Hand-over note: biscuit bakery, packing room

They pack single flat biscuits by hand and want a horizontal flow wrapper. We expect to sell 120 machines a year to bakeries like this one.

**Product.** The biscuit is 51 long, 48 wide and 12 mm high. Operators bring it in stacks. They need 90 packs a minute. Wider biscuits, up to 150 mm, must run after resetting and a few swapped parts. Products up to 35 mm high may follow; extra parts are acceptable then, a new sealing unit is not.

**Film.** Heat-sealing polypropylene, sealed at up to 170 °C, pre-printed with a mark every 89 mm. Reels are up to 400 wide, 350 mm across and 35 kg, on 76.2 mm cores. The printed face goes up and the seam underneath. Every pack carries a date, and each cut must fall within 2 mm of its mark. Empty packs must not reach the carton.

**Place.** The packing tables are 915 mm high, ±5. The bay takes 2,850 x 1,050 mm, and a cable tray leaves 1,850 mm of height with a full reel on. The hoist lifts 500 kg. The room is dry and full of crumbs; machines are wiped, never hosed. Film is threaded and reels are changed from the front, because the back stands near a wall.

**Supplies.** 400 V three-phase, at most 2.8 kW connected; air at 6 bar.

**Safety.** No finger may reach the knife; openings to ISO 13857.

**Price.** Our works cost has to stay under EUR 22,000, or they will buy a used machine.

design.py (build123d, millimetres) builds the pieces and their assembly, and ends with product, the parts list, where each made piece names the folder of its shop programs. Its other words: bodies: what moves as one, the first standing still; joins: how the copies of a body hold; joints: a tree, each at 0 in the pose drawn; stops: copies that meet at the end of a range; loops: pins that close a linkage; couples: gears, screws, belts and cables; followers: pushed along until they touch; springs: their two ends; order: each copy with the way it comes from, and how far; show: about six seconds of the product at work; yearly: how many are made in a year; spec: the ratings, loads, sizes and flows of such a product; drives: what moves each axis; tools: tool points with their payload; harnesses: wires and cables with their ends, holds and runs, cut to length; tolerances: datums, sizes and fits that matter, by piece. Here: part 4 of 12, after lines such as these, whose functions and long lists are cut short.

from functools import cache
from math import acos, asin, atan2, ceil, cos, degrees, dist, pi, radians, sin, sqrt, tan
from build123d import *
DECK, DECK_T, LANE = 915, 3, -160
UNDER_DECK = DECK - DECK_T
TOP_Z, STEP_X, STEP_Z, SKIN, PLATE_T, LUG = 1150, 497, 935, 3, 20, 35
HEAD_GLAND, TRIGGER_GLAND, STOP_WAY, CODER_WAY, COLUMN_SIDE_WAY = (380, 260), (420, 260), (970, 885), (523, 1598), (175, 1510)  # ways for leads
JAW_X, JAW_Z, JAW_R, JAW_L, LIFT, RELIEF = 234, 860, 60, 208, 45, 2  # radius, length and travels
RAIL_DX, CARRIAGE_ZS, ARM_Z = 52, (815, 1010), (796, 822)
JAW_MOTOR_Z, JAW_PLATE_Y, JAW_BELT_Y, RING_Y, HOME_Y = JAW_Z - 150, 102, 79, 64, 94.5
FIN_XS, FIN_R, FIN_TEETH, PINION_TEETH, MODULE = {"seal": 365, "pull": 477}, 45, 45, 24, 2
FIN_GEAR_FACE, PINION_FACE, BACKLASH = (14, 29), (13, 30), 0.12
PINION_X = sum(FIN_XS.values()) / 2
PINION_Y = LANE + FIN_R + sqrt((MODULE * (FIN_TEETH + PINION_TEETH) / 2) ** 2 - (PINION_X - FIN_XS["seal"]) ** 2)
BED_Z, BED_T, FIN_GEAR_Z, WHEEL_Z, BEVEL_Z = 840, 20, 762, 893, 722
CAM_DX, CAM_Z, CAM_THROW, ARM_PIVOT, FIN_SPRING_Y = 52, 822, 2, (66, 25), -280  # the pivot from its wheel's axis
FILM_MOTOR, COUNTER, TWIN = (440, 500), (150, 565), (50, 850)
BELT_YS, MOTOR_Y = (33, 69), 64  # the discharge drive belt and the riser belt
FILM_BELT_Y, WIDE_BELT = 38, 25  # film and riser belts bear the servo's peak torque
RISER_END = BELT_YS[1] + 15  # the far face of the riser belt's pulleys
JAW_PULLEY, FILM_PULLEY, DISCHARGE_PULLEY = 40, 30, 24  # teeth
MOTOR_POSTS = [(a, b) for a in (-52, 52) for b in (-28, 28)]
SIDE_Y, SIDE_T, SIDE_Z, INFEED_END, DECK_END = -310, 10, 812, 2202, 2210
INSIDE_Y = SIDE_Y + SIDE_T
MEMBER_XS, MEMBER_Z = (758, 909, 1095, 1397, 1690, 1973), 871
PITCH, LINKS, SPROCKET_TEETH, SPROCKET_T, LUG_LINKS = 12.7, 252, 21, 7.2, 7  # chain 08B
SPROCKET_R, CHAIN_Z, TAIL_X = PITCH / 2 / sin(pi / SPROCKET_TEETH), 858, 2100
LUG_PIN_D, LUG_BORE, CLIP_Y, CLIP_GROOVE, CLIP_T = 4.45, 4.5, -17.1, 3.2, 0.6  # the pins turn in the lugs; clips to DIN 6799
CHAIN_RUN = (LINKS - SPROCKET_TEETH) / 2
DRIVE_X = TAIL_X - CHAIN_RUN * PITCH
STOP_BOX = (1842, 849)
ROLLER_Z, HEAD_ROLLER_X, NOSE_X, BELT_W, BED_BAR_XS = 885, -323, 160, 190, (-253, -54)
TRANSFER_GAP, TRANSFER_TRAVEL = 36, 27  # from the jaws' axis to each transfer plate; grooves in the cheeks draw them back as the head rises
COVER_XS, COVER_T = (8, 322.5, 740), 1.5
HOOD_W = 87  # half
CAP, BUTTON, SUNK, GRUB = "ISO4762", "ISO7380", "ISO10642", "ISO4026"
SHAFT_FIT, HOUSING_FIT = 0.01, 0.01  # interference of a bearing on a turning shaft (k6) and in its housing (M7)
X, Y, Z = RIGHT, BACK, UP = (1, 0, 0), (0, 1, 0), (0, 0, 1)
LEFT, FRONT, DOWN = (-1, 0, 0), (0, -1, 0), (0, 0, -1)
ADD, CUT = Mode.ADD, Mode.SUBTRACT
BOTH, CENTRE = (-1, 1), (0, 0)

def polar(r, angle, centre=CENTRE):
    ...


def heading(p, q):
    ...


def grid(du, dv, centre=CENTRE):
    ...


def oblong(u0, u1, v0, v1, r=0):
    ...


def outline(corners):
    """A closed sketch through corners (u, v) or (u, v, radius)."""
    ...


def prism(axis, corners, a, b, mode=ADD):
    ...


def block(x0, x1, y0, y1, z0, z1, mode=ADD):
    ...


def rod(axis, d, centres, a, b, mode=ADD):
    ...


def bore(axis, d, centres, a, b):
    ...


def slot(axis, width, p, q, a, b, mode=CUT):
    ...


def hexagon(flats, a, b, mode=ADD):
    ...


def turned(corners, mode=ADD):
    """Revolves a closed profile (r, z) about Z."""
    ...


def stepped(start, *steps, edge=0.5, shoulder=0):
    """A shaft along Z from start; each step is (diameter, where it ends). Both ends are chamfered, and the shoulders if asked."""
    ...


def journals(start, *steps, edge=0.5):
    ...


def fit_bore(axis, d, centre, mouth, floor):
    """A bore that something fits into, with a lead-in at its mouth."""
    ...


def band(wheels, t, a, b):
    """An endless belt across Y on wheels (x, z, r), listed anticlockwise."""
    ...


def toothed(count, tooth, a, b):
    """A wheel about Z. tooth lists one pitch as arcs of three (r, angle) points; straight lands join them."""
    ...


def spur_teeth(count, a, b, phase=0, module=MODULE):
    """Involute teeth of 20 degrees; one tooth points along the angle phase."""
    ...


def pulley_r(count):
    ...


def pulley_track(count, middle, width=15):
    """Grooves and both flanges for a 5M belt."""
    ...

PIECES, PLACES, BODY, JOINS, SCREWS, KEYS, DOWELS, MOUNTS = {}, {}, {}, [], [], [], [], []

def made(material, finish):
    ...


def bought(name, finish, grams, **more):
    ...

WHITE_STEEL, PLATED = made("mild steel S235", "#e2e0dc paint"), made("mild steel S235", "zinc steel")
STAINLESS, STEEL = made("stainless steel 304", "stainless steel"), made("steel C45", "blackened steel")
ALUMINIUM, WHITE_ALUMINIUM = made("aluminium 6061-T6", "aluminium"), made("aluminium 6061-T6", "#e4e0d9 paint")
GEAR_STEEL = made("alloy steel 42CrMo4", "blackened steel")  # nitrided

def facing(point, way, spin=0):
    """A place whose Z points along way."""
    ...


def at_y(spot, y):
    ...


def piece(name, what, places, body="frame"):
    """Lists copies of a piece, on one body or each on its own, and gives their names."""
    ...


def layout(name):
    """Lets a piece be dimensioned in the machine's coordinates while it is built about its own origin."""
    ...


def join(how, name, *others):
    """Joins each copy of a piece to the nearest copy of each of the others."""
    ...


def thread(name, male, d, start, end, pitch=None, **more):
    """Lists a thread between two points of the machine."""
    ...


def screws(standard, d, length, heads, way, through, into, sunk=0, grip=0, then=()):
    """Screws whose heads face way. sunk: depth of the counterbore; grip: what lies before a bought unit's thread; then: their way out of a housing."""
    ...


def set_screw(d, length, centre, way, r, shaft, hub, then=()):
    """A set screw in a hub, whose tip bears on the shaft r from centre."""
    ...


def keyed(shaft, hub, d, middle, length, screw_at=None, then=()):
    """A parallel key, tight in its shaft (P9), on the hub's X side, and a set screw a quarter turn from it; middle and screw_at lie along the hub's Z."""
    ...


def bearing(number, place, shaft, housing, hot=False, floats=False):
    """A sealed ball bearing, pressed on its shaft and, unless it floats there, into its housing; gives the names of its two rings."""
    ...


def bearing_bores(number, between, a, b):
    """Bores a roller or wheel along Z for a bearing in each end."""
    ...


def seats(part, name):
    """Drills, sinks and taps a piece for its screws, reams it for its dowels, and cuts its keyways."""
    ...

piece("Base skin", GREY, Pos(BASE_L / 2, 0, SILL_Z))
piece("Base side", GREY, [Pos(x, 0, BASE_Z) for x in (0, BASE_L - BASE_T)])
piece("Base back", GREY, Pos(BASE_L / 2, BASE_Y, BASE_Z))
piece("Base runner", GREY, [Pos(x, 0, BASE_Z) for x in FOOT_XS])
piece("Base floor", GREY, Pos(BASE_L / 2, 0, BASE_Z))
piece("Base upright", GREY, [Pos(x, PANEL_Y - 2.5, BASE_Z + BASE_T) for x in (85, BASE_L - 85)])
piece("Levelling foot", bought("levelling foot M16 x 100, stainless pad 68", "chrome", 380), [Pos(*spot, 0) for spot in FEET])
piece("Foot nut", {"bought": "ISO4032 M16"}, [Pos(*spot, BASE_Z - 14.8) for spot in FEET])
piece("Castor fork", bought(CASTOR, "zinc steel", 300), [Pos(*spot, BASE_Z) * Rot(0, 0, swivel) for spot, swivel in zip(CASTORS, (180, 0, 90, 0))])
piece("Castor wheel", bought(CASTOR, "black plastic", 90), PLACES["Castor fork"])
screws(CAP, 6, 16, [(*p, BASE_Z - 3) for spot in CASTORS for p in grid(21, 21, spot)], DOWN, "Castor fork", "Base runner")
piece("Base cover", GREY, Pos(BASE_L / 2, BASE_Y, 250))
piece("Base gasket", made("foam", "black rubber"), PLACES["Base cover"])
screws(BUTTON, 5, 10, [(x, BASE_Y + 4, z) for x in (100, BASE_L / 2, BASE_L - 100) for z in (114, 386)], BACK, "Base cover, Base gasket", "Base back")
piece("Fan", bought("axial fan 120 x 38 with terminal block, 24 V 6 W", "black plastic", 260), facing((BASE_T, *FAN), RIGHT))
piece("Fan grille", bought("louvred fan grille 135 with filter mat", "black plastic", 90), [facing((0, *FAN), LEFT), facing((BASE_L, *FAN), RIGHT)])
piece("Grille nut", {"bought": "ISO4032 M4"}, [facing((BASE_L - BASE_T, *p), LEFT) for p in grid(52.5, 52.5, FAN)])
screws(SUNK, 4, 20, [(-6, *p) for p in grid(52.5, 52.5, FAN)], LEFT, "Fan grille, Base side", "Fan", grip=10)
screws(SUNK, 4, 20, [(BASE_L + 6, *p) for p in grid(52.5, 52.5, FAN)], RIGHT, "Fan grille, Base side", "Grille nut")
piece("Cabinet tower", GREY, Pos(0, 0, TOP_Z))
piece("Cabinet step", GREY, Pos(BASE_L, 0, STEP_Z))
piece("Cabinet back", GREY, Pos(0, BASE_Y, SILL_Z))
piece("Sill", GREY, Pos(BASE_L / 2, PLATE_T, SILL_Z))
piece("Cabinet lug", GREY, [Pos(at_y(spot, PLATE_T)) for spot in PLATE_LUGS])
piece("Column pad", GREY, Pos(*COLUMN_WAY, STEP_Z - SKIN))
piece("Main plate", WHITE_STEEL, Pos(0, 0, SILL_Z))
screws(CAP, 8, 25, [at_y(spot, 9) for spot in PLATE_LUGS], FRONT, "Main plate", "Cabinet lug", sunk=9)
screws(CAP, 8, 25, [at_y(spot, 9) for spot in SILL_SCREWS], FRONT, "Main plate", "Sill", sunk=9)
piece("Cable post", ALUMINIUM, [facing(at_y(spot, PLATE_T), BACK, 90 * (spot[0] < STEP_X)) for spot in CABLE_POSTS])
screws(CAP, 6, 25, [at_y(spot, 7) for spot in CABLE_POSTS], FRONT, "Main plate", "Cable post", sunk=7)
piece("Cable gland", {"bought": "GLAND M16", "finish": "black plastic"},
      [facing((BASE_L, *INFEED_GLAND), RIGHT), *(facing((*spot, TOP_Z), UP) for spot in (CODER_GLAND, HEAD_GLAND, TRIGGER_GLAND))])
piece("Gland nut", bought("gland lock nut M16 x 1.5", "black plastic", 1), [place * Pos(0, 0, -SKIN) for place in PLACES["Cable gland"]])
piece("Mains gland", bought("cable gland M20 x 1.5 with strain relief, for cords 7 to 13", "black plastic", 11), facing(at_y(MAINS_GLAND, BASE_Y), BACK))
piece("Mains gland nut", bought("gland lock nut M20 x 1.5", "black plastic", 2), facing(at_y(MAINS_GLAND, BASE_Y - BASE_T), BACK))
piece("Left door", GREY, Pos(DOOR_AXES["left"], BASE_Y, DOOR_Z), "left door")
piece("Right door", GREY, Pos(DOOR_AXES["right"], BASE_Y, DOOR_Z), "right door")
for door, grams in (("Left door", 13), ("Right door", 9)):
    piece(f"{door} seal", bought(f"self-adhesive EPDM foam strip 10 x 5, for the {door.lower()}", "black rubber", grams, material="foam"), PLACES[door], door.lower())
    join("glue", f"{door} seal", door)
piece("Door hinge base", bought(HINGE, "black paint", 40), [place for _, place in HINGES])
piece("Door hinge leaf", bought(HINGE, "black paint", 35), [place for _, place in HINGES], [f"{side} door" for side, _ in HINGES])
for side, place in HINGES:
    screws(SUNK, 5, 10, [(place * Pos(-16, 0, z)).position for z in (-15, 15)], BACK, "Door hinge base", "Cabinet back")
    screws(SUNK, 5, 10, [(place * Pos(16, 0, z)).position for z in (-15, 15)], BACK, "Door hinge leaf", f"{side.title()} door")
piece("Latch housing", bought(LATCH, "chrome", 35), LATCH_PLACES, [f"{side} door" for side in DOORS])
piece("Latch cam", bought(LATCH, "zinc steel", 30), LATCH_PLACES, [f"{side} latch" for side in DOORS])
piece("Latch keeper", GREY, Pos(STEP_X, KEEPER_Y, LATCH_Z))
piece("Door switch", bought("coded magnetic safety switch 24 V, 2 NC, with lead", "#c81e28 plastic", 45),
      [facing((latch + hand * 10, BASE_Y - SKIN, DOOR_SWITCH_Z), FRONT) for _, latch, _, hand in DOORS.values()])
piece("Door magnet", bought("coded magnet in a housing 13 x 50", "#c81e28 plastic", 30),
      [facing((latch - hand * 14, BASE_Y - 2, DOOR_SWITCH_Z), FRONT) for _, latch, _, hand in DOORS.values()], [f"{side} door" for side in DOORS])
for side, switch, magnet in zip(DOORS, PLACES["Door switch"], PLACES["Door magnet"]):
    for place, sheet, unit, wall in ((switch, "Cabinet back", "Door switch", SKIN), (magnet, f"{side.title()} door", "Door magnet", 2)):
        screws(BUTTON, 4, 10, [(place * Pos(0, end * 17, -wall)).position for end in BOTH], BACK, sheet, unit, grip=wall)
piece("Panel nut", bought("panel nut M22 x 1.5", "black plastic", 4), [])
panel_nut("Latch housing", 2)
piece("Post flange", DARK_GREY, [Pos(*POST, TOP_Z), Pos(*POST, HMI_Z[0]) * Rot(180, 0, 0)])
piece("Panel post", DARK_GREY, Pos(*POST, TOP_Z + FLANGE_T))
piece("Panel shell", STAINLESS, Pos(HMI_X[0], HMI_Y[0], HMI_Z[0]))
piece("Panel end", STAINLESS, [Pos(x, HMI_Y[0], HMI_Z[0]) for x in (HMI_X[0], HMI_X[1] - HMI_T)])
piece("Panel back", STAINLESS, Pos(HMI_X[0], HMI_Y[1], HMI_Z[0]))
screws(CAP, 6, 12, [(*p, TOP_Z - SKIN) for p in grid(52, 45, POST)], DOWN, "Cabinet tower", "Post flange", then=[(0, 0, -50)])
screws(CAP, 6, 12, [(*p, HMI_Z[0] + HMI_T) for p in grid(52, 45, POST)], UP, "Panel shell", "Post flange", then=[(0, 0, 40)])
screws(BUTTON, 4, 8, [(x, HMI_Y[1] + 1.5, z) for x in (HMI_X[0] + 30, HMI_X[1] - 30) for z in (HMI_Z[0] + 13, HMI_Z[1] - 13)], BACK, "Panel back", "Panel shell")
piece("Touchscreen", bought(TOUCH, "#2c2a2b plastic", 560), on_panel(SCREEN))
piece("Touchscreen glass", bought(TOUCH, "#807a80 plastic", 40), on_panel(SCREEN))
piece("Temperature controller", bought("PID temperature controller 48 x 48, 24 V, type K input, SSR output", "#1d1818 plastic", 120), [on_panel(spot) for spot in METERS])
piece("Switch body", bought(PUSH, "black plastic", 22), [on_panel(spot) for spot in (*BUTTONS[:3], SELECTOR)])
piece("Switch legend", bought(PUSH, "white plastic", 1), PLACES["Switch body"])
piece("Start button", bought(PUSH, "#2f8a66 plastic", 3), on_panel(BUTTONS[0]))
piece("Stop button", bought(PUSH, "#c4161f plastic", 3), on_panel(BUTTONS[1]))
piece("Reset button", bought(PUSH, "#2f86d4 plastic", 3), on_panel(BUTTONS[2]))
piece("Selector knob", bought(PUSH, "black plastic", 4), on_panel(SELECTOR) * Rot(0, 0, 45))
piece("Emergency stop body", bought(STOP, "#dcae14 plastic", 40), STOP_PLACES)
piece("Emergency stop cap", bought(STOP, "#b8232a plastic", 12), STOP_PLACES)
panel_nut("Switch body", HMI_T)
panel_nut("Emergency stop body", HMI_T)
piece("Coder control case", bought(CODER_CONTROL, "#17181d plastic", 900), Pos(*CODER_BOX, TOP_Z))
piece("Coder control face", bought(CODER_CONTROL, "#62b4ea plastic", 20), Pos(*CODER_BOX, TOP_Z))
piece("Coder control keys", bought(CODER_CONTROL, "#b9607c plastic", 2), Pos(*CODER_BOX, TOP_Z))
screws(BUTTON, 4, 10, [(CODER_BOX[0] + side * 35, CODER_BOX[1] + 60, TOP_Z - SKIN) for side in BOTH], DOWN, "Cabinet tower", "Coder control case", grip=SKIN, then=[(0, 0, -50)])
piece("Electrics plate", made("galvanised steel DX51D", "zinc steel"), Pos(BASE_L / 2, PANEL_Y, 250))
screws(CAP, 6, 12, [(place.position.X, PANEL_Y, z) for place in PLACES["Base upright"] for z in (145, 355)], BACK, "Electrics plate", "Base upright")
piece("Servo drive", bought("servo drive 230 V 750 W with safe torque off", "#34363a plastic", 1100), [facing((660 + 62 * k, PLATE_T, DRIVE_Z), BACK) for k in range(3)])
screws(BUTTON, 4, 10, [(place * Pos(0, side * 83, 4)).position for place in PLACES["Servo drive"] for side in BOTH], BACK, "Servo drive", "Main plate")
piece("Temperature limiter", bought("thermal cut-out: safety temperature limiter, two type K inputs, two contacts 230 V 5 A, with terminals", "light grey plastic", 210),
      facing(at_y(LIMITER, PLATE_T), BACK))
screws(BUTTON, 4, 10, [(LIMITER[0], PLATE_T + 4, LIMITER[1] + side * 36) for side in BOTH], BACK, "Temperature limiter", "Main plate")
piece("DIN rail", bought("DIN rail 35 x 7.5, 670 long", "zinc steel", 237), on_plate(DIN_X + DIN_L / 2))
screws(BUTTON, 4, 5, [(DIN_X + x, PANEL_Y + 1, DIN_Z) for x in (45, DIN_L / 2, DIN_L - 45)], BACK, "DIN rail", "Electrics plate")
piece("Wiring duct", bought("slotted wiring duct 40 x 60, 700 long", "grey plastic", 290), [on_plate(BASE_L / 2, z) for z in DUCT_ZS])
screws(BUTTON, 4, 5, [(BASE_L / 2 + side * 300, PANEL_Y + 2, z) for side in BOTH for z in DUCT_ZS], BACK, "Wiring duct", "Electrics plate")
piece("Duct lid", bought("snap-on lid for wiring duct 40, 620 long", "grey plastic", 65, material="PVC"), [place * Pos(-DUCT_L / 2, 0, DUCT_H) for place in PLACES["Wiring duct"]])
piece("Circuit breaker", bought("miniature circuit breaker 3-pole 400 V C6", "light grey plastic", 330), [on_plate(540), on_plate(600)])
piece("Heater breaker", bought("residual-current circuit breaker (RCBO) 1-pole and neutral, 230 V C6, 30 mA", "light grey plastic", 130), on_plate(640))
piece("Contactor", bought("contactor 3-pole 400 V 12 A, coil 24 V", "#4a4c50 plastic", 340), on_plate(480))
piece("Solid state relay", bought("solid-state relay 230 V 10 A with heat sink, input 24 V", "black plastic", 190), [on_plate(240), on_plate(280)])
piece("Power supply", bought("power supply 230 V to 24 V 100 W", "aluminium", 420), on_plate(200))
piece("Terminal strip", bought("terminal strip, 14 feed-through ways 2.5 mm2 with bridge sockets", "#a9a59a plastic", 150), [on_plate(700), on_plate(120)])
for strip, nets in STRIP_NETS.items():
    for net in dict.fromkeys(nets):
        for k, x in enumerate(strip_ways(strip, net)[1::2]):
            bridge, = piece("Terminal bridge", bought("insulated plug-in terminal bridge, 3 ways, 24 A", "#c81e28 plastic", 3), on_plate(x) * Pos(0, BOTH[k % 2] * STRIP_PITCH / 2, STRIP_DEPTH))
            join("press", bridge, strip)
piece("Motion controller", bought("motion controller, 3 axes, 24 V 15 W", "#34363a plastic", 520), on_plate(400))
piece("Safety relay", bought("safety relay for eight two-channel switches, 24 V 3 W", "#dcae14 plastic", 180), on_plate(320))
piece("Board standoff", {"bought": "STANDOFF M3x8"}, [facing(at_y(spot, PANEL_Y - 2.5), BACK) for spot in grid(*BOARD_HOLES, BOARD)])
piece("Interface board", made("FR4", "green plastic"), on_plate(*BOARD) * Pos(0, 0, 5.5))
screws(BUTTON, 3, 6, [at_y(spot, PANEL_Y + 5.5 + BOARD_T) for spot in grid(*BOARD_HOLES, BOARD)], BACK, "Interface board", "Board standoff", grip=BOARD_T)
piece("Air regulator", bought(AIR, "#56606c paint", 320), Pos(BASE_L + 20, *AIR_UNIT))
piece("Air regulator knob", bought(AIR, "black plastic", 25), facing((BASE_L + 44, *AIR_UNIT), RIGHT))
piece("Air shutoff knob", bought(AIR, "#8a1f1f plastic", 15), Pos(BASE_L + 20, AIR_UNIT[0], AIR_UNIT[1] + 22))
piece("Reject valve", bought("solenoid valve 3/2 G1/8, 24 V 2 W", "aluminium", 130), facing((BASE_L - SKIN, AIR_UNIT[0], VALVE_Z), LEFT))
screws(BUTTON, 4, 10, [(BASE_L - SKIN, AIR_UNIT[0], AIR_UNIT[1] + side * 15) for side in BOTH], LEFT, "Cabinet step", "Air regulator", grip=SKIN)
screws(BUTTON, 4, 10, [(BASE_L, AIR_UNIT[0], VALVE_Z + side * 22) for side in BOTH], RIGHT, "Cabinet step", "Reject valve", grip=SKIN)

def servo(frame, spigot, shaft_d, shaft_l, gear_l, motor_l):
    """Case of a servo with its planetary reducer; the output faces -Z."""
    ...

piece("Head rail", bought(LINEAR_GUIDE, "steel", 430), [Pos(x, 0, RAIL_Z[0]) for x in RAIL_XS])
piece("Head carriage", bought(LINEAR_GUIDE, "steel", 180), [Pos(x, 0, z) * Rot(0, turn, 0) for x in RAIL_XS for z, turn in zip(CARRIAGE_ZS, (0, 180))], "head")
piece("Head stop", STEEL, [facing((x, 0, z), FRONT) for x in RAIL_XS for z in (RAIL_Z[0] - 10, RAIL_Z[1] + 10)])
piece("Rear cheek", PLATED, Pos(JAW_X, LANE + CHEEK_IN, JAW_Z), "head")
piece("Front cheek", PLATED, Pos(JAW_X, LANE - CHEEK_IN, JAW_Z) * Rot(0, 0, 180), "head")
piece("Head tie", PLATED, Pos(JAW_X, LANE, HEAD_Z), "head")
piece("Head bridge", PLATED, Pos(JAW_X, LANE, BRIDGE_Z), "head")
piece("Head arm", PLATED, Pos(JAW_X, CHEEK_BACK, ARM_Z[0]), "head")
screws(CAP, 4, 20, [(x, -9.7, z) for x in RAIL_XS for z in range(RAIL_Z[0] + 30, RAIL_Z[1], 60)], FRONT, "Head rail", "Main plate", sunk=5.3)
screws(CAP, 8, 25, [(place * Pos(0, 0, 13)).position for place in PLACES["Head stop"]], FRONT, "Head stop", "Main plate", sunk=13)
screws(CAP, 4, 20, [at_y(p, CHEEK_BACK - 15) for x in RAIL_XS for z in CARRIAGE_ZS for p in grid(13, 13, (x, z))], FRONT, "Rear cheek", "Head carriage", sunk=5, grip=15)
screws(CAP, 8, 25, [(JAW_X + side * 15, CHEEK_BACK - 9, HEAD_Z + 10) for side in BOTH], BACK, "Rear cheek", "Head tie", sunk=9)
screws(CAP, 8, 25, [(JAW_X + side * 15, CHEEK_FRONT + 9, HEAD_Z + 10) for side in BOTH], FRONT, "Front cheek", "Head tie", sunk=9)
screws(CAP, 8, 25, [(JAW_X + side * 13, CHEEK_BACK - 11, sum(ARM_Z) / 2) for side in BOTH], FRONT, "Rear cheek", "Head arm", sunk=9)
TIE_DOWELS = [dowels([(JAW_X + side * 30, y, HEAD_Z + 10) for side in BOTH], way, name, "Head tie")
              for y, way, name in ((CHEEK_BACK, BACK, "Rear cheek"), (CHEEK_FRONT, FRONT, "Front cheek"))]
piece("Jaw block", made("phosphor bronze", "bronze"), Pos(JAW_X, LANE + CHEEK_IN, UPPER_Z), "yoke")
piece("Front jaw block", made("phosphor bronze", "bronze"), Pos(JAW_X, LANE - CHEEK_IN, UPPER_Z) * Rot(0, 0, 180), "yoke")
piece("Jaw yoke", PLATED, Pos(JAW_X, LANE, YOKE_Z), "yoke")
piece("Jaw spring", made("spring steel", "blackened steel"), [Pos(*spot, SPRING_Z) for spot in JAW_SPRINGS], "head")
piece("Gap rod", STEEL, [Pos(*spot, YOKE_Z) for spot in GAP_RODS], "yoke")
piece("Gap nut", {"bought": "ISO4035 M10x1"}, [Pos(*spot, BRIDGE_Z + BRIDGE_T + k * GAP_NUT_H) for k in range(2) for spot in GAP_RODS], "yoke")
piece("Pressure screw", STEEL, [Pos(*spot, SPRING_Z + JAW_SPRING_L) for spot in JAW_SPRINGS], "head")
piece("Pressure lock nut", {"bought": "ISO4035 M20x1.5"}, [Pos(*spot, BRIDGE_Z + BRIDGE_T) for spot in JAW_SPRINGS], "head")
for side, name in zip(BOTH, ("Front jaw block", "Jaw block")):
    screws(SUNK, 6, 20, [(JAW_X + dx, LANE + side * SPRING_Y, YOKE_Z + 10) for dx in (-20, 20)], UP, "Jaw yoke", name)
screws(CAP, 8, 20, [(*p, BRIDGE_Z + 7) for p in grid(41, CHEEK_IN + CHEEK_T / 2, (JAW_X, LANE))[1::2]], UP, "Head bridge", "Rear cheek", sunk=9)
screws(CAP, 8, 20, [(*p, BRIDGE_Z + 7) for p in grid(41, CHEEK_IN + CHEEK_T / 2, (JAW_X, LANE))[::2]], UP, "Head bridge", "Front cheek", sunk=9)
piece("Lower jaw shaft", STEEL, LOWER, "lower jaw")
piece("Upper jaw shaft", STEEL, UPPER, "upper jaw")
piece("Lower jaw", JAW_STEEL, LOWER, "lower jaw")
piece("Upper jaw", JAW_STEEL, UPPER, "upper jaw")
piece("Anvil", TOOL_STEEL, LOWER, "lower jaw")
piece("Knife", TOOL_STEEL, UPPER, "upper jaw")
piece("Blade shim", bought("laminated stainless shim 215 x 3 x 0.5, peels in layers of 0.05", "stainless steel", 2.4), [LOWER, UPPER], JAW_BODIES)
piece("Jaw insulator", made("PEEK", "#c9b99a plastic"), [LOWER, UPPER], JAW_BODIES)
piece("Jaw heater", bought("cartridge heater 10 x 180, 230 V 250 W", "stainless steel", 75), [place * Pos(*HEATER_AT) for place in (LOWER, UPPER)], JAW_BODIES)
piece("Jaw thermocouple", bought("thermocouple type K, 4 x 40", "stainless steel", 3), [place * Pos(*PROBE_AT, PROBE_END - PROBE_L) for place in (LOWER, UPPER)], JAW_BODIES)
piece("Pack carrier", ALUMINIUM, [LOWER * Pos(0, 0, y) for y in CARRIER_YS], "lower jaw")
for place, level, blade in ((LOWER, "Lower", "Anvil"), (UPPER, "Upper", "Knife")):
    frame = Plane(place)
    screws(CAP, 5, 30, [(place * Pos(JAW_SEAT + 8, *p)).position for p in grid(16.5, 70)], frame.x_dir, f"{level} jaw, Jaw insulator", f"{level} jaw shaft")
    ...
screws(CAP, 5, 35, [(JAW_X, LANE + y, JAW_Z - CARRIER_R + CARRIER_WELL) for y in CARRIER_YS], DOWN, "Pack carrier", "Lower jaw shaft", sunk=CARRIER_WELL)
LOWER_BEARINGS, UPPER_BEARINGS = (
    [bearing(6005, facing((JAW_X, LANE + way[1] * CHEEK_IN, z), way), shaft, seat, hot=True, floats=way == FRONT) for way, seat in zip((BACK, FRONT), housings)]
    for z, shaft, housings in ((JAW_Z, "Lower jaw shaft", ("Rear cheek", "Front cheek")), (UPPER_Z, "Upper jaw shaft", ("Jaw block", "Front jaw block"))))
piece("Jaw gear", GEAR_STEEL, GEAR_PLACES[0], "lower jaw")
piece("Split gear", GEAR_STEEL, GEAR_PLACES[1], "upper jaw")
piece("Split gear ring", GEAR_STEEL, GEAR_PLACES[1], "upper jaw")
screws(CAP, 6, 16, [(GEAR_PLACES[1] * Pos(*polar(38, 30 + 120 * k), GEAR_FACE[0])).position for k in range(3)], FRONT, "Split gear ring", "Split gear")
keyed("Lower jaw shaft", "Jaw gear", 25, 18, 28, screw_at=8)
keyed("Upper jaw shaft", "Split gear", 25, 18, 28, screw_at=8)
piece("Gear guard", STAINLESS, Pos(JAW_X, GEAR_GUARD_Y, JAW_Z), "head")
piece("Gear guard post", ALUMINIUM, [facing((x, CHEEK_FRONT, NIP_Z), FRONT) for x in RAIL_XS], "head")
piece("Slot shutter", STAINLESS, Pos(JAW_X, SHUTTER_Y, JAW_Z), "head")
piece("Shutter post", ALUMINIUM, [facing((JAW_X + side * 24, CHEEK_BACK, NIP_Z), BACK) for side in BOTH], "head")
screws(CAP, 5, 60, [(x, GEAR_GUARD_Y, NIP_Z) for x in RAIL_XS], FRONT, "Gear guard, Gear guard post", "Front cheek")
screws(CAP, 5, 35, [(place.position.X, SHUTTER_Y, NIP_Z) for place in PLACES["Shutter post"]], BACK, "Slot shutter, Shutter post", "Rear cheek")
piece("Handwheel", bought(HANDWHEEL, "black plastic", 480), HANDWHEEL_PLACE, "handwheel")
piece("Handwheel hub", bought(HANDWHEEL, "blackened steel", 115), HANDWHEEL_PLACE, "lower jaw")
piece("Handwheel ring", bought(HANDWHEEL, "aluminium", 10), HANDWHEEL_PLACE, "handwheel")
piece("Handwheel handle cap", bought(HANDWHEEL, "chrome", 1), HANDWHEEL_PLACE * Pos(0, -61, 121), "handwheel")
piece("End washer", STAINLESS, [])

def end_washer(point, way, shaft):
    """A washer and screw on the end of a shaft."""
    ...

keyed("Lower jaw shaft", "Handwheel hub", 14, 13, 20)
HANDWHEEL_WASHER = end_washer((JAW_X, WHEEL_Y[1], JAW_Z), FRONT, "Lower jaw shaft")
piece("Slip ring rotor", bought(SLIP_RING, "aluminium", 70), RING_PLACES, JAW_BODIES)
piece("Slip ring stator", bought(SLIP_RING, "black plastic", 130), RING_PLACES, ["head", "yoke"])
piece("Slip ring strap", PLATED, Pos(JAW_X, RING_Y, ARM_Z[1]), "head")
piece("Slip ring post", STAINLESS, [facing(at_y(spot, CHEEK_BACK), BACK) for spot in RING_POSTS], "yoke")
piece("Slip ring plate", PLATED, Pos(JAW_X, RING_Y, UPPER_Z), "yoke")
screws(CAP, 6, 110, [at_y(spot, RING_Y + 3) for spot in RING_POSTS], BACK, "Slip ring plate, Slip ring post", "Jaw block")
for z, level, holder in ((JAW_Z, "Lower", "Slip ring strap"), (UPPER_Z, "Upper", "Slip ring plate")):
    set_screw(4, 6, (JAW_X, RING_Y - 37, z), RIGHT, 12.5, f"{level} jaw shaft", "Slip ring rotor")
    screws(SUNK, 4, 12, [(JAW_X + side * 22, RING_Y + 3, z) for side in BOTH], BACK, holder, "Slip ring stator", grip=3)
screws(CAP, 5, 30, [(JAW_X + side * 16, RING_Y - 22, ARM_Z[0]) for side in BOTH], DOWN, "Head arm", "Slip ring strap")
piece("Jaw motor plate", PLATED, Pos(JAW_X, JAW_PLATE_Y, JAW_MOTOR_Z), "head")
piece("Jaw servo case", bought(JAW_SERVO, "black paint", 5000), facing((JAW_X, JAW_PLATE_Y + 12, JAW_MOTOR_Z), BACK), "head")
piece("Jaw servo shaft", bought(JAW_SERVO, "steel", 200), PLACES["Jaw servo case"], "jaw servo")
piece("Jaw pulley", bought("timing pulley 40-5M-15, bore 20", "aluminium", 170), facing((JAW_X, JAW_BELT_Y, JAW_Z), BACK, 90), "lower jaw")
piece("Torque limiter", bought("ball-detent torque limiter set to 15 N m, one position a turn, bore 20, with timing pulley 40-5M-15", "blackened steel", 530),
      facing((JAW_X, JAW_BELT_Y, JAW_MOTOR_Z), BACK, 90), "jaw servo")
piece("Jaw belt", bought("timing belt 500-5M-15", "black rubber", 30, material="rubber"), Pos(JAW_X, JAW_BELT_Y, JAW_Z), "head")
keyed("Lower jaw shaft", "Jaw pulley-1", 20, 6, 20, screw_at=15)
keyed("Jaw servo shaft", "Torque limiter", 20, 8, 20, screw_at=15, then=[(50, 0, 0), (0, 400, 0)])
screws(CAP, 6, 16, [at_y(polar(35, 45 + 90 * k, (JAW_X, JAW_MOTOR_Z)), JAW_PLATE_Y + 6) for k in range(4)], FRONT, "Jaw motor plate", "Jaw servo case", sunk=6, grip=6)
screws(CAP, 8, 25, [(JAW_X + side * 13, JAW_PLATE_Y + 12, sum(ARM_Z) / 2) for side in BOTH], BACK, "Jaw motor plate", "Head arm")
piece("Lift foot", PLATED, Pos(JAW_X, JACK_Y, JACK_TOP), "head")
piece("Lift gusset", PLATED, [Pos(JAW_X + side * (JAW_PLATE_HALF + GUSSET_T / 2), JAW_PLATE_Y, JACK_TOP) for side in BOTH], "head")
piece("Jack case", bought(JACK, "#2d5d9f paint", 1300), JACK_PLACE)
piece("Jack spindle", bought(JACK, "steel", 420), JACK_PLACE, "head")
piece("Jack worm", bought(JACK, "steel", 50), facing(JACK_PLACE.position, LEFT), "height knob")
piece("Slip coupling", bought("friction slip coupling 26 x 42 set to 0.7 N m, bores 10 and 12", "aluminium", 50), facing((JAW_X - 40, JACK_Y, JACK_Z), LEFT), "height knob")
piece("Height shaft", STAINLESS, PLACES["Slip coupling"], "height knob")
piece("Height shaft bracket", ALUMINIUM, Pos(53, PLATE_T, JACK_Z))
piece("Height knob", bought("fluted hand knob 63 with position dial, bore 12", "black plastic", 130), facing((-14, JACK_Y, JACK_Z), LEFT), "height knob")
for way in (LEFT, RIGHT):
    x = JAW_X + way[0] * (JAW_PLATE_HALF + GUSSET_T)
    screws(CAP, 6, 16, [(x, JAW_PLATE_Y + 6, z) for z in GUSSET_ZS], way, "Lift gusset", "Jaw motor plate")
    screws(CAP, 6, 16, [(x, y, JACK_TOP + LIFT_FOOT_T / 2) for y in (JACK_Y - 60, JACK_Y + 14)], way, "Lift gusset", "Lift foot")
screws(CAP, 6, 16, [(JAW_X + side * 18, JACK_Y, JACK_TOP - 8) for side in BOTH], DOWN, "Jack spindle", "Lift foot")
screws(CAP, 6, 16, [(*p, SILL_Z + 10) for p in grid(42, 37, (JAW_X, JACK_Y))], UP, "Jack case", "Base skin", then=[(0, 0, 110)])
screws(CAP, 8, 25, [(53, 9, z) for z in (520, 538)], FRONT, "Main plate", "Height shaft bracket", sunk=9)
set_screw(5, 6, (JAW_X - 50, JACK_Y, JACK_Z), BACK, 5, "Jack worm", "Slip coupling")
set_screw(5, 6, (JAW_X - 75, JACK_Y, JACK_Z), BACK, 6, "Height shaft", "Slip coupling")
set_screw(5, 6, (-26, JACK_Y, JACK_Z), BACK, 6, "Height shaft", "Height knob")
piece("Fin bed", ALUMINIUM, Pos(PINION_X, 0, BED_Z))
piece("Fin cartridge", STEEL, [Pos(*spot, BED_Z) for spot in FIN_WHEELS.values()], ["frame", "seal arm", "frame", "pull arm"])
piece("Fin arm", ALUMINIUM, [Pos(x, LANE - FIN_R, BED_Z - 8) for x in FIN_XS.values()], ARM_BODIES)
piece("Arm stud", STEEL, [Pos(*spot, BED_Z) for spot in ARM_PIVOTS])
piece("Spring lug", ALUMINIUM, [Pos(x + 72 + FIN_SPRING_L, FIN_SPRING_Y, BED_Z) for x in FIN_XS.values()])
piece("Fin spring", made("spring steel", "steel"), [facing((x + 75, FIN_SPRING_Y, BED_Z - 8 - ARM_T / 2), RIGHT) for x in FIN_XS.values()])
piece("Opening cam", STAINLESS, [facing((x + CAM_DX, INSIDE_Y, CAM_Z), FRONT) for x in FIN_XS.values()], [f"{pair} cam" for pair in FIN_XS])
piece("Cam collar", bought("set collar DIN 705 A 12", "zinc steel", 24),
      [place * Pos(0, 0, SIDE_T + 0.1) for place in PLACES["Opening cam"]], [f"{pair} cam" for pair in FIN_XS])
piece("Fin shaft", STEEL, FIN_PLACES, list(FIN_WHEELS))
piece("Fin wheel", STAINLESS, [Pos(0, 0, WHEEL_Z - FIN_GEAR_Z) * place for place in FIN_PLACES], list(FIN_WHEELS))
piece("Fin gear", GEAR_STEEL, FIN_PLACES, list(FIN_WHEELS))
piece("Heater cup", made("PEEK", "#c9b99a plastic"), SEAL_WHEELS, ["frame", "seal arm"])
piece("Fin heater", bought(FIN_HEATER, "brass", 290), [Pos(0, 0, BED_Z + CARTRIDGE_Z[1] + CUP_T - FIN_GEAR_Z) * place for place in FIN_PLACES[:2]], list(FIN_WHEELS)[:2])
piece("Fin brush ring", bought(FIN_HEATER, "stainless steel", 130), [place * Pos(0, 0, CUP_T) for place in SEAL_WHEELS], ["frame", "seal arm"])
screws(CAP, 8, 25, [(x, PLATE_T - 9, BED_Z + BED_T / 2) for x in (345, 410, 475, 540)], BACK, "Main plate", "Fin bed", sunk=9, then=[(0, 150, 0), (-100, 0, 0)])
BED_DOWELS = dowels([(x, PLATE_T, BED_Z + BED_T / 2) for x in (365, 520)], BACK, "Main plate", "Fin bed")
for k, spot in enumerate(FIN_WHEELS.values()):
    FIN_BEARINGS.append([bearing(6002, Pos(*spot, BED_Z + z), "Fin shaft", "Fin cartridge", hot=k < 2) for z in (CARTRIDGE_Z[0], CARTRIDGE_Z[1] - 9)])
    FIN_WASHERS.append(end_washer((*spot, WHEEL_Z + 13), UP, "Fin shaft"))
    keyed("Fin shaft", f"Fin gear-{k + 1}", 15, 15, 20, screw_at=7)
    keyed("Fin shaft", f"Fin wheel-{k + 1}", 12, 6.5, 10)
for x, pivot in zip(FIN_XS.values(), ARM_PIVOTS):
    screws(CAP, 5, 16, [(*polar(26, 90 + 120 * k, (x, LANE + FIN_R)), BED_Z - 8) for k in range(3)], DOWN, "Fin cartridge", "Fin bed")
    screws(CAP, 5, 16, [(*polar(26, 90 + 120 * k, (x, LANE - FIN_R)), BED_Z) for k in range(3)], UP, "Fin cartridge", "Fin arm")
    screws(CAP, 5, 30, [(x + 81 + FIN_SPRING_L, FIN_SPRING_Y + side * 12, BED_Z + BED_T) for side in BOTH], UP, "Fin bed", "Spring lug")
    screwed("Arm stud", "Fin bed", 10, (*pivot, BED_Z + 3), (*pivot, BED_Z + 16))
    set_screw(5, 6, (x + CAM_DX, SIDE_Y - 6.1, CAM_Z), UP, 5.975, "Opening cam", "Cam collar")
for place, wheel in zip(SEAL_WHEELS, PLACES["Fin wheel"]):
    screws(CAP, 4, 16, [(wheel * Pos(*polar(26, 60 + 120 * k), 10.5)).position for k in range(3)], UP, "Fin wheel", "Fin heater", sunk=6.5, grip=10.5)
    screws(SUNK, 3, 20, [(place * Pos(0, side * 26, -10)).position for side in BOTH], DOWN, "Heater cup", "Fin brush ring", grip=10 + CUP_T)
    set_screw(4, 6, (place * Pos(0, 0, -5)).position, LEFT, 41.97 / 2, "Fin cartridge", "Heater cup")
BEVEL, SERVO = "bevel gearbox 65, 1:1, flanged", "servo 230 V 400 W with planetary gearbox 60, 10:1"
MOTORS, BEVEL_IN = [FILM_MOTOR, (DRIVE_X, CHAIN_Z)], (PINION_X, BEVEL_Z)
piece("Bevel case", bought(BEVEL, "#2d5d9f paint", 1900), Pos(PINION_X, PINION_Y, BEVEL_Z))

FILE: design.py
def make_bevel_input():
    with BuildPart() as part:
        stepped(7.1, (14, FILM_BELT_Y + 15 - PINION_Y))
        seats(part, "Bevel input")
    return part.part


piece("Bevel input", bought(BEVEL, "steel", 160), facing((PINION_X, PINION_Y, BEVEL_Z), BACK), "bevel input")


def make_bevel_output():
    with BuildPart() as part:
        stepped(-19.9, (14, FIN_GEAR_Z + 29 - BEVEL_Z))
        seats(part, "Bevel output")
    return part.part


piece("Bevel output", bought(BEVEL, "steel", 110), Pos(PINION_X, PINION_Y, BEVEL_Z), "pinion")


def make_fin_pinion():
    with BuildPart() as part:
        spur_teeth(PINION_TEETH, *PINION_FACE)
        rod(Z, 28, CENTRE, 0, PINION_FACE[0])
        fit_bore(Z, 14, CENTRE, 0, PINION_FACE[1])
        seats(part, "Fin pinion")
    return part.part


piece("Fin pinion", GEAR_STEEL, Pos(PINION_X, PINION_Y, FIN_GEAR_Z), "pinion")


def make_motor_plate():
    # Slotted to tension the belt
    with BuildPart() as part:
        prism(Y, oblong(-65, 65, -45, 45, 6), -8, 0)
        fit_bore(Y, 40, CENTRE, 0, -5)  # spigot of the planetary 60
        bore(Y, 24, CENTRE, -8, -5)
        for x, z in MOTOR_POSTS:
            slot(Y, 7, (x, z - 4), (x, z + 4), -8, 0)
        seats(part, "Motor plate")
    return part.part


piece("Motor plate", PLATED, [Pos(at_y(spot, MOTOR_Y)) for spot in MOTORS])


def make_motor_post():
    with BuildPart() as part:
        stepped(0, (16, MOTOR_Y - 8 - PLATE_T))
        seats(part, "Motor post")
    return part.part


piece("Motor post", ALUMINIUM, [facing((x + dx, PLATE_T, z + dz), BACK) for x, z in MOTORS for dx, dz in MOTOR_POSTS])


def make_servo_case():
    with BuildPart() as part:
        servo(60, 40, 14, 35, 78, 115)
        seats(part, "Servo case")
    return part.part


piece("Servo case", bought(SERVO, "black paint", 2300), [facing(at_y(spot, MOTOR_Y), BACK, spin) for spot, spin in zip(MOTORS, (0, 90))])


def make_servo_shaft():
    with BuildPart() as part:
        stepped(-35, (14, 34.9))
        seats(part, "Servo shaft")
    return part.part


piece("Servo shaft", bought(SERVO, "steel", 90), [facing(at_y(spot, MOTOR_Y), BACK) for spot in MOTORS], ["film servo", "infeed"])


def make_counter_housing():
    with BuildPart() as part:
        journals(-18, (39.97, 0), (90, 10), (56, 62), edge=1)
        fit_bore(Z, 32 - HOUSING_FIT, CENTRE, -18, 52)
        bore(Z, 28, CENTRE, 52, 55)
        seats(part, "Counter housing")
    return part.part


piece("Counter housing", ALUMINIUM, facing(at_y(COUNTER, 0), FRONT))


def make_countershaft():
    with BuildPart() as part:
        journals(-52, (15 + SHAFT_FIT, -43), (19, 9), (15 + SHAFT_FIT, FILM_BELT_Y - 15), (14, RISER_END))
        seats(part, "Countershaft")
    return part.part


piece("Countershaft", STEEL, facing(at_y(COUNTER, 0), BACK, 90), "countershaft")
FILM_PULLEYS = [(at_y(FILM_MOTOR, FILM_BELT_Y), 0, "Servo shaft-1"), (at_y(BEVEL_IN, FILM_BELT_Y), 180, "Bevel input-1"),
                *((at_y(COUNTER, y), 90, "Countershaft-1") for y in (FILM_BELT_Y, BELT_YS[1]))]  # turned so that their set screws look between the film belt's runs


def make_film_pulley():
    with BuildPart() as part:
        pulley_track(FILM_PULLEY, 0, WIDE_BELT)
        bore(Z, 14, CENTRE, -WIDE_BELT, WIDE_BELT)
        seats(part, "Film pulley")
    return part.part


piece("Film pulley", bought("timing pulley 30-5M-25, bore 14", "aluminium", 125),
      [facing(point, BACK, spin) for point, spin, _ in FILM_PULLEYS], [BODY[shaft] for *_, shaft in FILM_PULLEYS])


def make_twin_stud():
    with BuildPart() as part:
        journals(0, (17, BELT_YS[0] - 10 - PLATE_T), (12, RISER_END - 0.5 - PLATE_T))
        seats(part, "Twin stud")
    return part.part


piece("Twin stud", STEEL, facing(at_y(TWIN, PLATE_T), BACK))


def make_twin_spacer():
    # Takes the end screw's force from one inner ring to the other
    with BuildPart() as part:
        turned(oblong(6.25, 8, 0, RISER_END - BELT_YS[0] - 6))
    return part.part


piece("Twin spacer", STAINLESS, facing(at_y(TWIN, BELT_YS[0] - 2), BACK))


def make_twin_pulley():
    with BuildPart() as part:
        apart = BELT_YS[1] - BELT_YS[0]
        pulley_track(FILM_PULLEY, 0)
        pulley_track(FILM_PULLEY, apart, WIDE_BELT)
        rod(Z, 40, CENTRE, 10, apart - 15)
        bearing_bores(6001, 24, -10, RISER_END - BELT_YS[0])
    return part.part


piece("Twin pulley", bought("double timing pulley 30-5M-15 and 30-5M-25, bored for two 6001", "aluminium", 200), facing(at_y(TWIN, BELT_YS[0]), BACK), "twin pulley")


def make_discharge_pulley():
    with BuildPart() as part:
        pulley_track(DISCHARGE_PULLEY, 0)
        rod(Z, 26, CENTRE, 10, 20)
        bore(Z, 12, CENTRE, -10, 20)
        seats(part, "Discharge pulley")
    return part.part


piece("Discharge pulley", bought("timing pulley 24-5M-15, bore 12", "aluminium", 60), facing((HEAD_ROLLER_X, BELT_YS[0], ROLLER_Z), FRONT, 180), "discharge roller")


def make_film_belt():
    with BuildPart() as part:
        with layout("Film belt"):
            band([(*spot, pulley_r(FILM_PULLEY)) for spot in (FILM_MOTOR, BEVEL_IN, COUNTER)], 1.7, FILM_BELT_Y - WIDE_BELT / 2, FILM_BELT_Y + WIDE_BELT / 2)
    return part.part


piece("Film belt", bought("timing belt 985-5M-25", "black rubber", 97, material="rubber"), Pos(at_y(FILM_MOTOR, FILM_BELT_Y)))


def make_riser_belt():
    with BuildPart() as part:
        with layout("Riser belt"):
            band([(*spot, pulley_r(FILM_PULLEY)) for spot in (COUNTER, TWIN)], 1.7, BELT_YS[1] - WIDE_BELT / 2, BELT_YS[1] + WIDE_BELT / 2)
    return part.part


piece("Riser belt", bought("timing belt 755-5M-25", "black rubber", 75, material="rubber"), Pos(at_y(COUNTER, BELT_YS[1])))


def make_discharge_drive_belt():
    with BuildPart() as part:
        with layout("Discharge drive belt"):
            band([(*TWIN, pulley_r(FILM_PULLEY)), (HEAD_ROLLER_X, ROLLER_Z, pulley_r(DISCHARGE_PULLEY))], 1.7, BELT_YS[0] - 7.5, BELT_YS[0] + 7.5)
    return part.part


piece("Discharge drive belt", bought("timing belt 885-5M-15", "black rubber", 52, material="rubber"), Pos(at_y(TWIN, BELT_YS[0])))
screws(CAP, 6, 25, [at_y(p, PLATE_T - 6) for p in grid(28, 28, BEVEL_IN)], BACK, "Main plate", "Bevel case", sunk=6, grip=PLATE_T - 6)
keyed("Bevel output", "Fin pinion", 14, 15, 20, screw_at=6.5)
for (x, z), aside in zip(MOTORS, ((-50, 0, 0), (0, 0, -20))):
    screws(SUNK, 5, 16, [at_y(polar(26, 45 + 90 * k, (x, z)), MOTOR_Y - 8) for k in range(4)], FRONT, "Motor plate", "Servo case", grip=8)
    screws(CAP, 6, 55, [(x + dx, MOTOR_Y, z + dz) for dx, dz in MOTOR_POSTS], BACK, "Motor plate, Motor post", "Main plate", then=[(0, 200, 0), aside])
screws(CAP, 6, 25, [at_y(polar(36, 90 * k, COUNTER), -10) for k in range(4)], FRONT, "Counter housing", "Main plate")
COUNTER_BEARINGS = [bearing(6002, facing(at_y(COUNTER, y), BACK), "Countershaft", "Counter housing") for y in (9, -52)]
for k, (*_, shaft) in enumerate(FILM_PULLEYS):
    keyed(shaft, f"Film pulley-{k + 1}", 14, 3, 20, screw_at=0, then=[(0, 0, 30), (-50, 0, 0), (0, 400, 0)] * (shaft == "Servo shaft-1"))
screws(CAP, 6, 25, [at_y(TWIN, 7)], FRONT, "Main plate", "Twin stud", sunk=7)
TWIN_BEARINGS = [bearing(6001, facing(at_y(TWIN, y), BACK), "Twin stud", "Twin pulley") for y in (RISER_END - 8, BELT_YS[0] - 10)]
TWIN_WASHER = end_washer(at_y(TWIN, RISER_END), BACK, "Twin stud")


# ---- Infeed: a lug chain between two side plates
SIDES = ((FRONT, "Infeed front side", SIDE_Y), (BACK, "Infeed rear side", 0))

MIDDLE_Y, HALF_INSIDE, APRON_END = SIDE_Y / 2, -SIDE_Y / 2 - SIDE_T, COVER_XS[2] - 3


def make_infeed_front_side():
    with BuildPart() as part:
        with layout("Infeed front side"):
            prism(Y, [(326, 715), (APRON_END, 715), (APRON_END, SIDE_Z, 6), (INFEED_END, SIDE_Z), (INFEED_END, UNDER_DECK), (326, UNDER_DECK)], SIDE_Y, INSIDE_Y)
            bore(Y, 12, [(x + CAM_DX, CAM_Z) for x in FIN_XS.values()], SIDE_Y, INSIDE_Y)
            bore(Y, 30, STOP_BOX, SIDE_Y, INSIDE_Y)
        seats(part, "Infeed front side")
    return part.part


piece("Infeed front side", WHITE_ALUMINIUM, Pos(DRIVE_X, SIDE_Y, CHAIN_Z))


def make_infeed_rear_side():
    with BuildPart() as part:
        with layout("Infeed rear side"):
            block(DRIVE_X - 31, INFEED_END, -SIDE_T, 0, SIDE_Z, UNDER_DECK)
            bore(Y, 17, (DRIVE_X, CHAIN_Z), -SIDE_T, 0)
            bore(Y, 12, STOP_WAY, -SIDE_T, 0)  # way for the stop button's cable
        seats(part, "Infeed rear side")
    return part.part


piece("Infeed rear side", WHITE_ALUMINIUM, Pos(DRIVE_X, 0, CHAIN_Z))


def make_cross_member():
    with BuildPart() as part:
        block(-10, 10, -HALF_INSIDE, HALF_INSIDE, -31, UNDER_DECK - MEMBER_Z)
        prism(X, oblong(LANE - MIDDLE_Y - 31, LANE - MIDDLE_Y + 17, 10, 60, 6.5), -10, 10, CUT)
        seats(part, "Cross member")
    return part.part


piece("Cross member", ALUMINIUM, [Pos(x, MIDDLE_Y, MEMBER_Z) for x in MEMBER_XS])


def make_infeed_end():
    with BuildPart() as part:
        block(-12, 0, -HALF_INSIDE, HALF_INSIDE, 0, UNDER_DECK - SIDE_Z)
        seats(part, "Infeed end")
    return part.part


piece("Infeed end", WHITE_ALUMINIUM, Pos(INFEED_END, MIDDLE_Y, SIDE_Z))


CHAIN_RAIL = [(side * y, z) for side in (1, -1) for y, z in [(10, 0), (10, 12.5), (3.5, 12.5), (3.5, round(CHAIN_Z + SPROCKET_R - 4.3 - MEMBER_Z - 10, 1))][::side]]


def make_chain_rail():
    with BuildPart() as part:
        prism(X, CHAIN_RAIL, 0, round(TAIL_X - DRIVE_X - 120))
        seats(part, "Chain rail")
    return part.part


piece("Chain rail", made("UHMW-PE", "white plastic"), Pos(DRIVE_X + 60, LANE, MEMBER_Z + 10))


def make_drive_bearing_block():
    with BuildPart() as part:
        prism(Z, oblong(-24, 24, -36, 36, 6), 0, 16)
        fit_bore(Z, 32 - HOUSING_FIT, CENTRE, 16, 7)
        bore(Z, 28, CENTRE, 0, 7)
        seats(part, "Drive bearing block")
    return part.part


piece("Drive bearing block", ALUMINIUM, [facing((DRIVE_X, -SIDE_T, CHAIN_Z), FRONT), facing((DRIVE_X, INSIDE_Y, CHAIN_Z), BACK)])


def make_infeed_shaft():
    with BuildPart() as part:
        journals(INSIDE_Y + 6, (15 + SHAFT_FIT, INSIDE_Y + 16), (19.96, -SIDE_T - 16), (15 + SHAFT_FIT, 0), (14, 27))
        seats(part, "Infeed shaft")
    return part.part


piece("Infeed shaft", STEEL, facing((DRIVE_X, 0, CHAIN_Z), BACK), "infeed")


def make_infeed_coupling():
    with BuildPart() as part:
        turned(oblong(7, 16, -25, 25))
        seats(part, "Infeed coupling")
    return part.part


piece("Infeed coupling", bought("servo coupling 32 x 50, bores 14 keyed", "aluminium", 110), facing((DRIVE_X, 28, CHAIN_Z), BACK), "infeed")


def sprocket_teeth():
    """Teeth for chain 08B to ISO 606; one points along X."""
    gap = polar(SPROCKET_R, 180 / SPROCKET_TEETH)
    seat = [polar(4.35, 180 / SPROCKET_TEETH + 180 + swing, gap) for swing in (62, 0, -62)]
    seat = [(dist(p, CENTRE), heading(CENTRE, p)) for p in seat]
    flank = [(SPROCKET_R + 3.4, 1.1), (SPROCKET_R + 0.8, 2.1), seat[0]]
    toothed(SPROCKET_TEETH, [flank, seat, [(r, 360 / SPROCKET_TEETH - angle) for r, angle in flank[::-1]]], -SPROCKET_T / 2, SPROCKET_T / 2)


def chain_pin(k):
    """Where the k-th pin lies, from the drive sprocket's axis; counted along the top run toward the tail."""
    lap, along = divmod(k + 0.5, LINKS / 2)
    x, z = (along * PITCH, SPROCKET_R) if along <= CHAIN_RUN else polar(SPROCKET_R, 90 - (along - CHAIN_RUN) * 360 / SPROCKET_TEETH, (CHAIN_RUN * PITCH, 0))
    return (CHAIN_RUN * PITCH - x, -z) if lap % 2 else (x, z)


CHAIN_PLACE, LUG_PINS = Pos(DRIVE_X, LANE, CHAIN_Z), [(chain_pin(k - 1), chain_pin(k)) for k in range(0, LINKS, LUG_LINKS)]
LUG_PLACES = [CHAIN_PLACE * Pos((p[0] + q[0]) / 2, 0, (p[1] + q[1]) / 2) * Rot(0, -heading(p, q), 0) for p, q in LUG_PINS]


def make_drive_sprocket():
    with BuildPart() as part:
        sprocket_teeth()
        rod(Z, 38, CENTRE, SPROCKET_T / 2, 24)
        fit_bore(Z, 20, CENTRE, 24, -SPROCKET_T / 2)
        seats(part, "Drive sprocket")
    return part.part


piece("Drive sprocket", GEAR_STEEL, facing((DRIVE_X, LANE, CHAIN_Z), BACK, -90), "infeed")


def make_tail_sprocket():
    with BuildPart() as part:
        sprocket_teeth()
        rod(Z, 46, CENTRE, -15, 15)
        bearing_bores(6002, 28, -15, 15)
    return part.part


piece("Tail sprocket", STEEL, facing((TAIL_X, LANE, CHAIN_Z), BACK, 90), "tail sprocket")


def make_tail_axle():
    with BuildPart() as part:
        journals(INSIDE_Y - LANE + 0.5, (15, -6), (19, 6), (15, -SIDE_T - LANE - 0.5))
        seats(part, "Tail axle")
    return part.part


piece("Tail axle", STEEL, facing((TAIL_X, LANE, CHAIN_Z), BACK))


def make_takeup_block():
    with BuildPart() as part:
        block(-28, 75, 0, 15, -18, 18)
        slot(Y, 15.1, CENTRE, (12, 0), 0, 15)
        seats(part, "Takeup block")
    return part.part


piece("Takeup block", ALUMINIUM, [Pos(TAIL_X, y, CHAIN_Z) for y in (INSIDE_Y, -SIDE_T - 15)])


def make_lug_chain():
    with BuildPart() as part:
        for y in (-7.25, 3.9):
            band([(0, 0, SPROCKET_R - 5.9), (CHAIN_RUN * PITCH, 0, SPROCKET_R - 5.9)], 11.8, y, y + 3.35)  # link plates
        rod(Y, 8.5, [chain_pin(k) for k in range(LINKS)], -3.9, 3.9)
        for d, start, end in ((LUG_PIN_D, CLIP_Y, -7), (CLIP_GROOVE, CLIP_Y - CLIP_T - 0.05, CLIP_Y), (LUG_PIN_D, CLIP_Y - 2, CLIP_Y - CLIP_T - 0.05)):
            rod(Y, d, [pin for pair in LUG_PINS for pin in pair], start, end)
    return part.part


piece("Lug chain", bought("roller chain 08B, 252 links, with 36 pairs of extended pins, grooved for clips", "steel", 2200), CHAIN_PLACE)


LUG_PARTING, LUG_DRAFT, LUG_H = -7.25, 1, 24  # the tip stays lower than one item


def make_lug():
    # A moulding: a cheek with two bosses for the chain's pins, a shelf over the chain, and a gusseted blade
    with BuildPart() as part:
        parting, blade = Plane.XZ.offset(-LUG_PARTING), [(-6, LUG_H, 1), (-6, 10, 1), (-11, 10, 1)]
        extrude(parting * outline([(-11, -5, 3), (11, -5, 3), (11, 10, 1), (9, 10), (3, LUG_H, 2), *blade]), 2, taper=LUG_DRAFT)
        extrude(parting * outline([(-11, 7, 1), (11, 7, 1), (11, 10, 1), (-3, 10, 1.5), (-3, LUG_H, 1), *blade]), 2 * LUG_PARTING, taper=LUG_DRAFT)
        with Locations(parting), GridLocations(PITCH, 0, 2, 1):
            turned([(0, 0), (4.4, 0), (4.2, 9.75), (0, 9.75)])
            bore(Z, LUG_BORE, CENTRE, 0, 9.75)
    return part.part


piece("Lug", made("acetal (POM)", "white plastic"), LUG_PLACES)


def make_lug_clip():
    with BuildPart() as part:
        turned(oblong(CLIP_GROOVE / 2, 3.5, 0, CLIP_T))
        prism(Z, [(-1.35, 0), (1.35, 0), (1.35, -1), (1.5, -3.6), (-1.5, -3.6), (-1.35, -1)], 0, CLIP_T, CUT)
    return part.part


piece("Lug clip", {"bought": "DIN6799 3.2", "finish": "stainless steel"}, [CHAIN_PLACE * facing(at_y(pin, CLIP_Y), FRONT) for pair in LUG_PINS for pin in pair])
join("snap", "Lug clip", "Lug chain")
for way, side, y in SIDES:
    screws(SUNK, 8, 25, [(x, y, MEMBER_Z) for x in MEMBER_XS] + [(x, y, MEMBER_Z - 20) for x in MEMBER_XS[:2]], way, side, "Cross member")
    screws(SUNK, 8, 25, [(TAIL_X + dx, y, CHAIN_Z) for dx in (-16, 61)], way, side, "Takeup block")
    screws(BUTTON, 5, 20, [(INFEED_END - 6, y, z) for z in (830, 890)], way, side, "Infeed end")
    screws(CAP, 6, 25, [(DRIVE_X, y - way[1] * (SIDE_T + 16), CHAIN_Z + dz) for dz in (-26, 26)], -Vector(way), "Drive bearing block", side)
screws(CAP, 8, 25, [(x, -SIDE_T, z) for x in (715, 865) for z in (830, 890)], FRONT, "Infeed rear side", "Main plate")
screws(CAP, 5, 50, [(x, LANE, MEMBER_Z - 31) for x in MEMBER_XS], DOWN, "Cross member", "Chain rail")
screws(CAP, 6, 110, [(INFEED_END, MIDDLE_Y + side * 115, CHAIN_Z) for side in BOTH], RIGHT, "Infeed end", "Tail axle")

DRIVE_BEARINGS = [bearing(6002, place * Pos(0, 0, 7), "Infeed shaft", "Drive bearing block") for place in PLACES["Drive bearing block"]]
TAIL_BEARINGS = [bearing(6002, facing((TAIL_X, LANE + way[1] * 6, CHAIN_Z), way), "Tail axle", "Tail sprocket") for way in (BACK, FRONT)]
keyed("Infeed shaft", "Drive sprocket", 20, 10, 20, screw_at=16)
keyed("Infeed shaft", "Infeed coupling", 14, -13, 20)
keyed("Servo shaft-2", "Infeed coupling", 14, 13, 20)
set_screw(5, 6, (DRIVE_X, 41, CHAIN_Z), DOWN, 7, "Servo shaft-2", "Infeed coupling", then=[(0, 0, -60)])


def make_sensor_post():
    with BuildPart() as part:
        block(-6, 6, 0, 22, -16, 16)
        bore(X, 8, (13, 0), -6, 6)
        seats(part, "Sensor post")
    return part.part


piece("Sensor post", ALUMINIUM, Pos(DRIVE_X - 36, PLATE_T, CHAIN_Z))
HOME_MARKS = [facing((JAW_X, HOME_Y, JAW_Z - 19), DOWN), facing((DRIVE_X - 16, PLATE_T + 13, CHAIN_Z), LEFT)]


def make_home_sensor():
    # Sees a screw head on the jaw pulley or the infeed coupling once a turn
    with BuildPart() as part:
        stepped(0, (8, 48))
    return part.part


piece("Home sensor", bought("inductive sensor M8 x 1, 24 V", "chrome", 14), [place * Pos(0, 0, 6) for place in HOME_MARKS], ["head", "frame"])


def make_sensor_nut():
    with BuildPart() as part:
        hexagon(13, 0, 4)
        bore(Z, 8, CENTRE, 0, 4)
    return part.part


piece("Sensor nut", {"bought": "ISO4035 M8x1"}, [place * Pos(0, 0, reach) for place, reach in zip(HOME_MARKS, (JAW_Z - 19 - ARM_Z[0], 26))], ["head", "frame"])
for place, hub, holder, depth, nut in zip(HOME_MARKS, ("Jaw pulley-1", "Infeed coupling"), ("Head arm", "Sensor post"), (ARM_Z[1] - ARM_Z[0], 12), PLACES["Sensor nut"]):
    screws(CAP, 5, 6, [place.position], Plane(place).z_dir, hub, hub)
    thread("Home sensor", True, 8, (place * Pos(0, 0, 6)).position, (place * Pos(0, 0, 54)).position, 1)
    thread(holder, False, 8, nut.position, (nut * Pos(0, 0, -depth)).position, 1)
screws(CAP, 5, 30, [(DRIVE_X - 36, 6, CHAIN_Z + side * 10) for side in BOTH], FRONT, "Main plate", "Sensor post", sunk=6)


# ---- Decks, guides and guards of the infeed
LEDGE_X = (JAW_X + TRANSFER_GAP - 2, JAW_X + HOOD_W - 3)
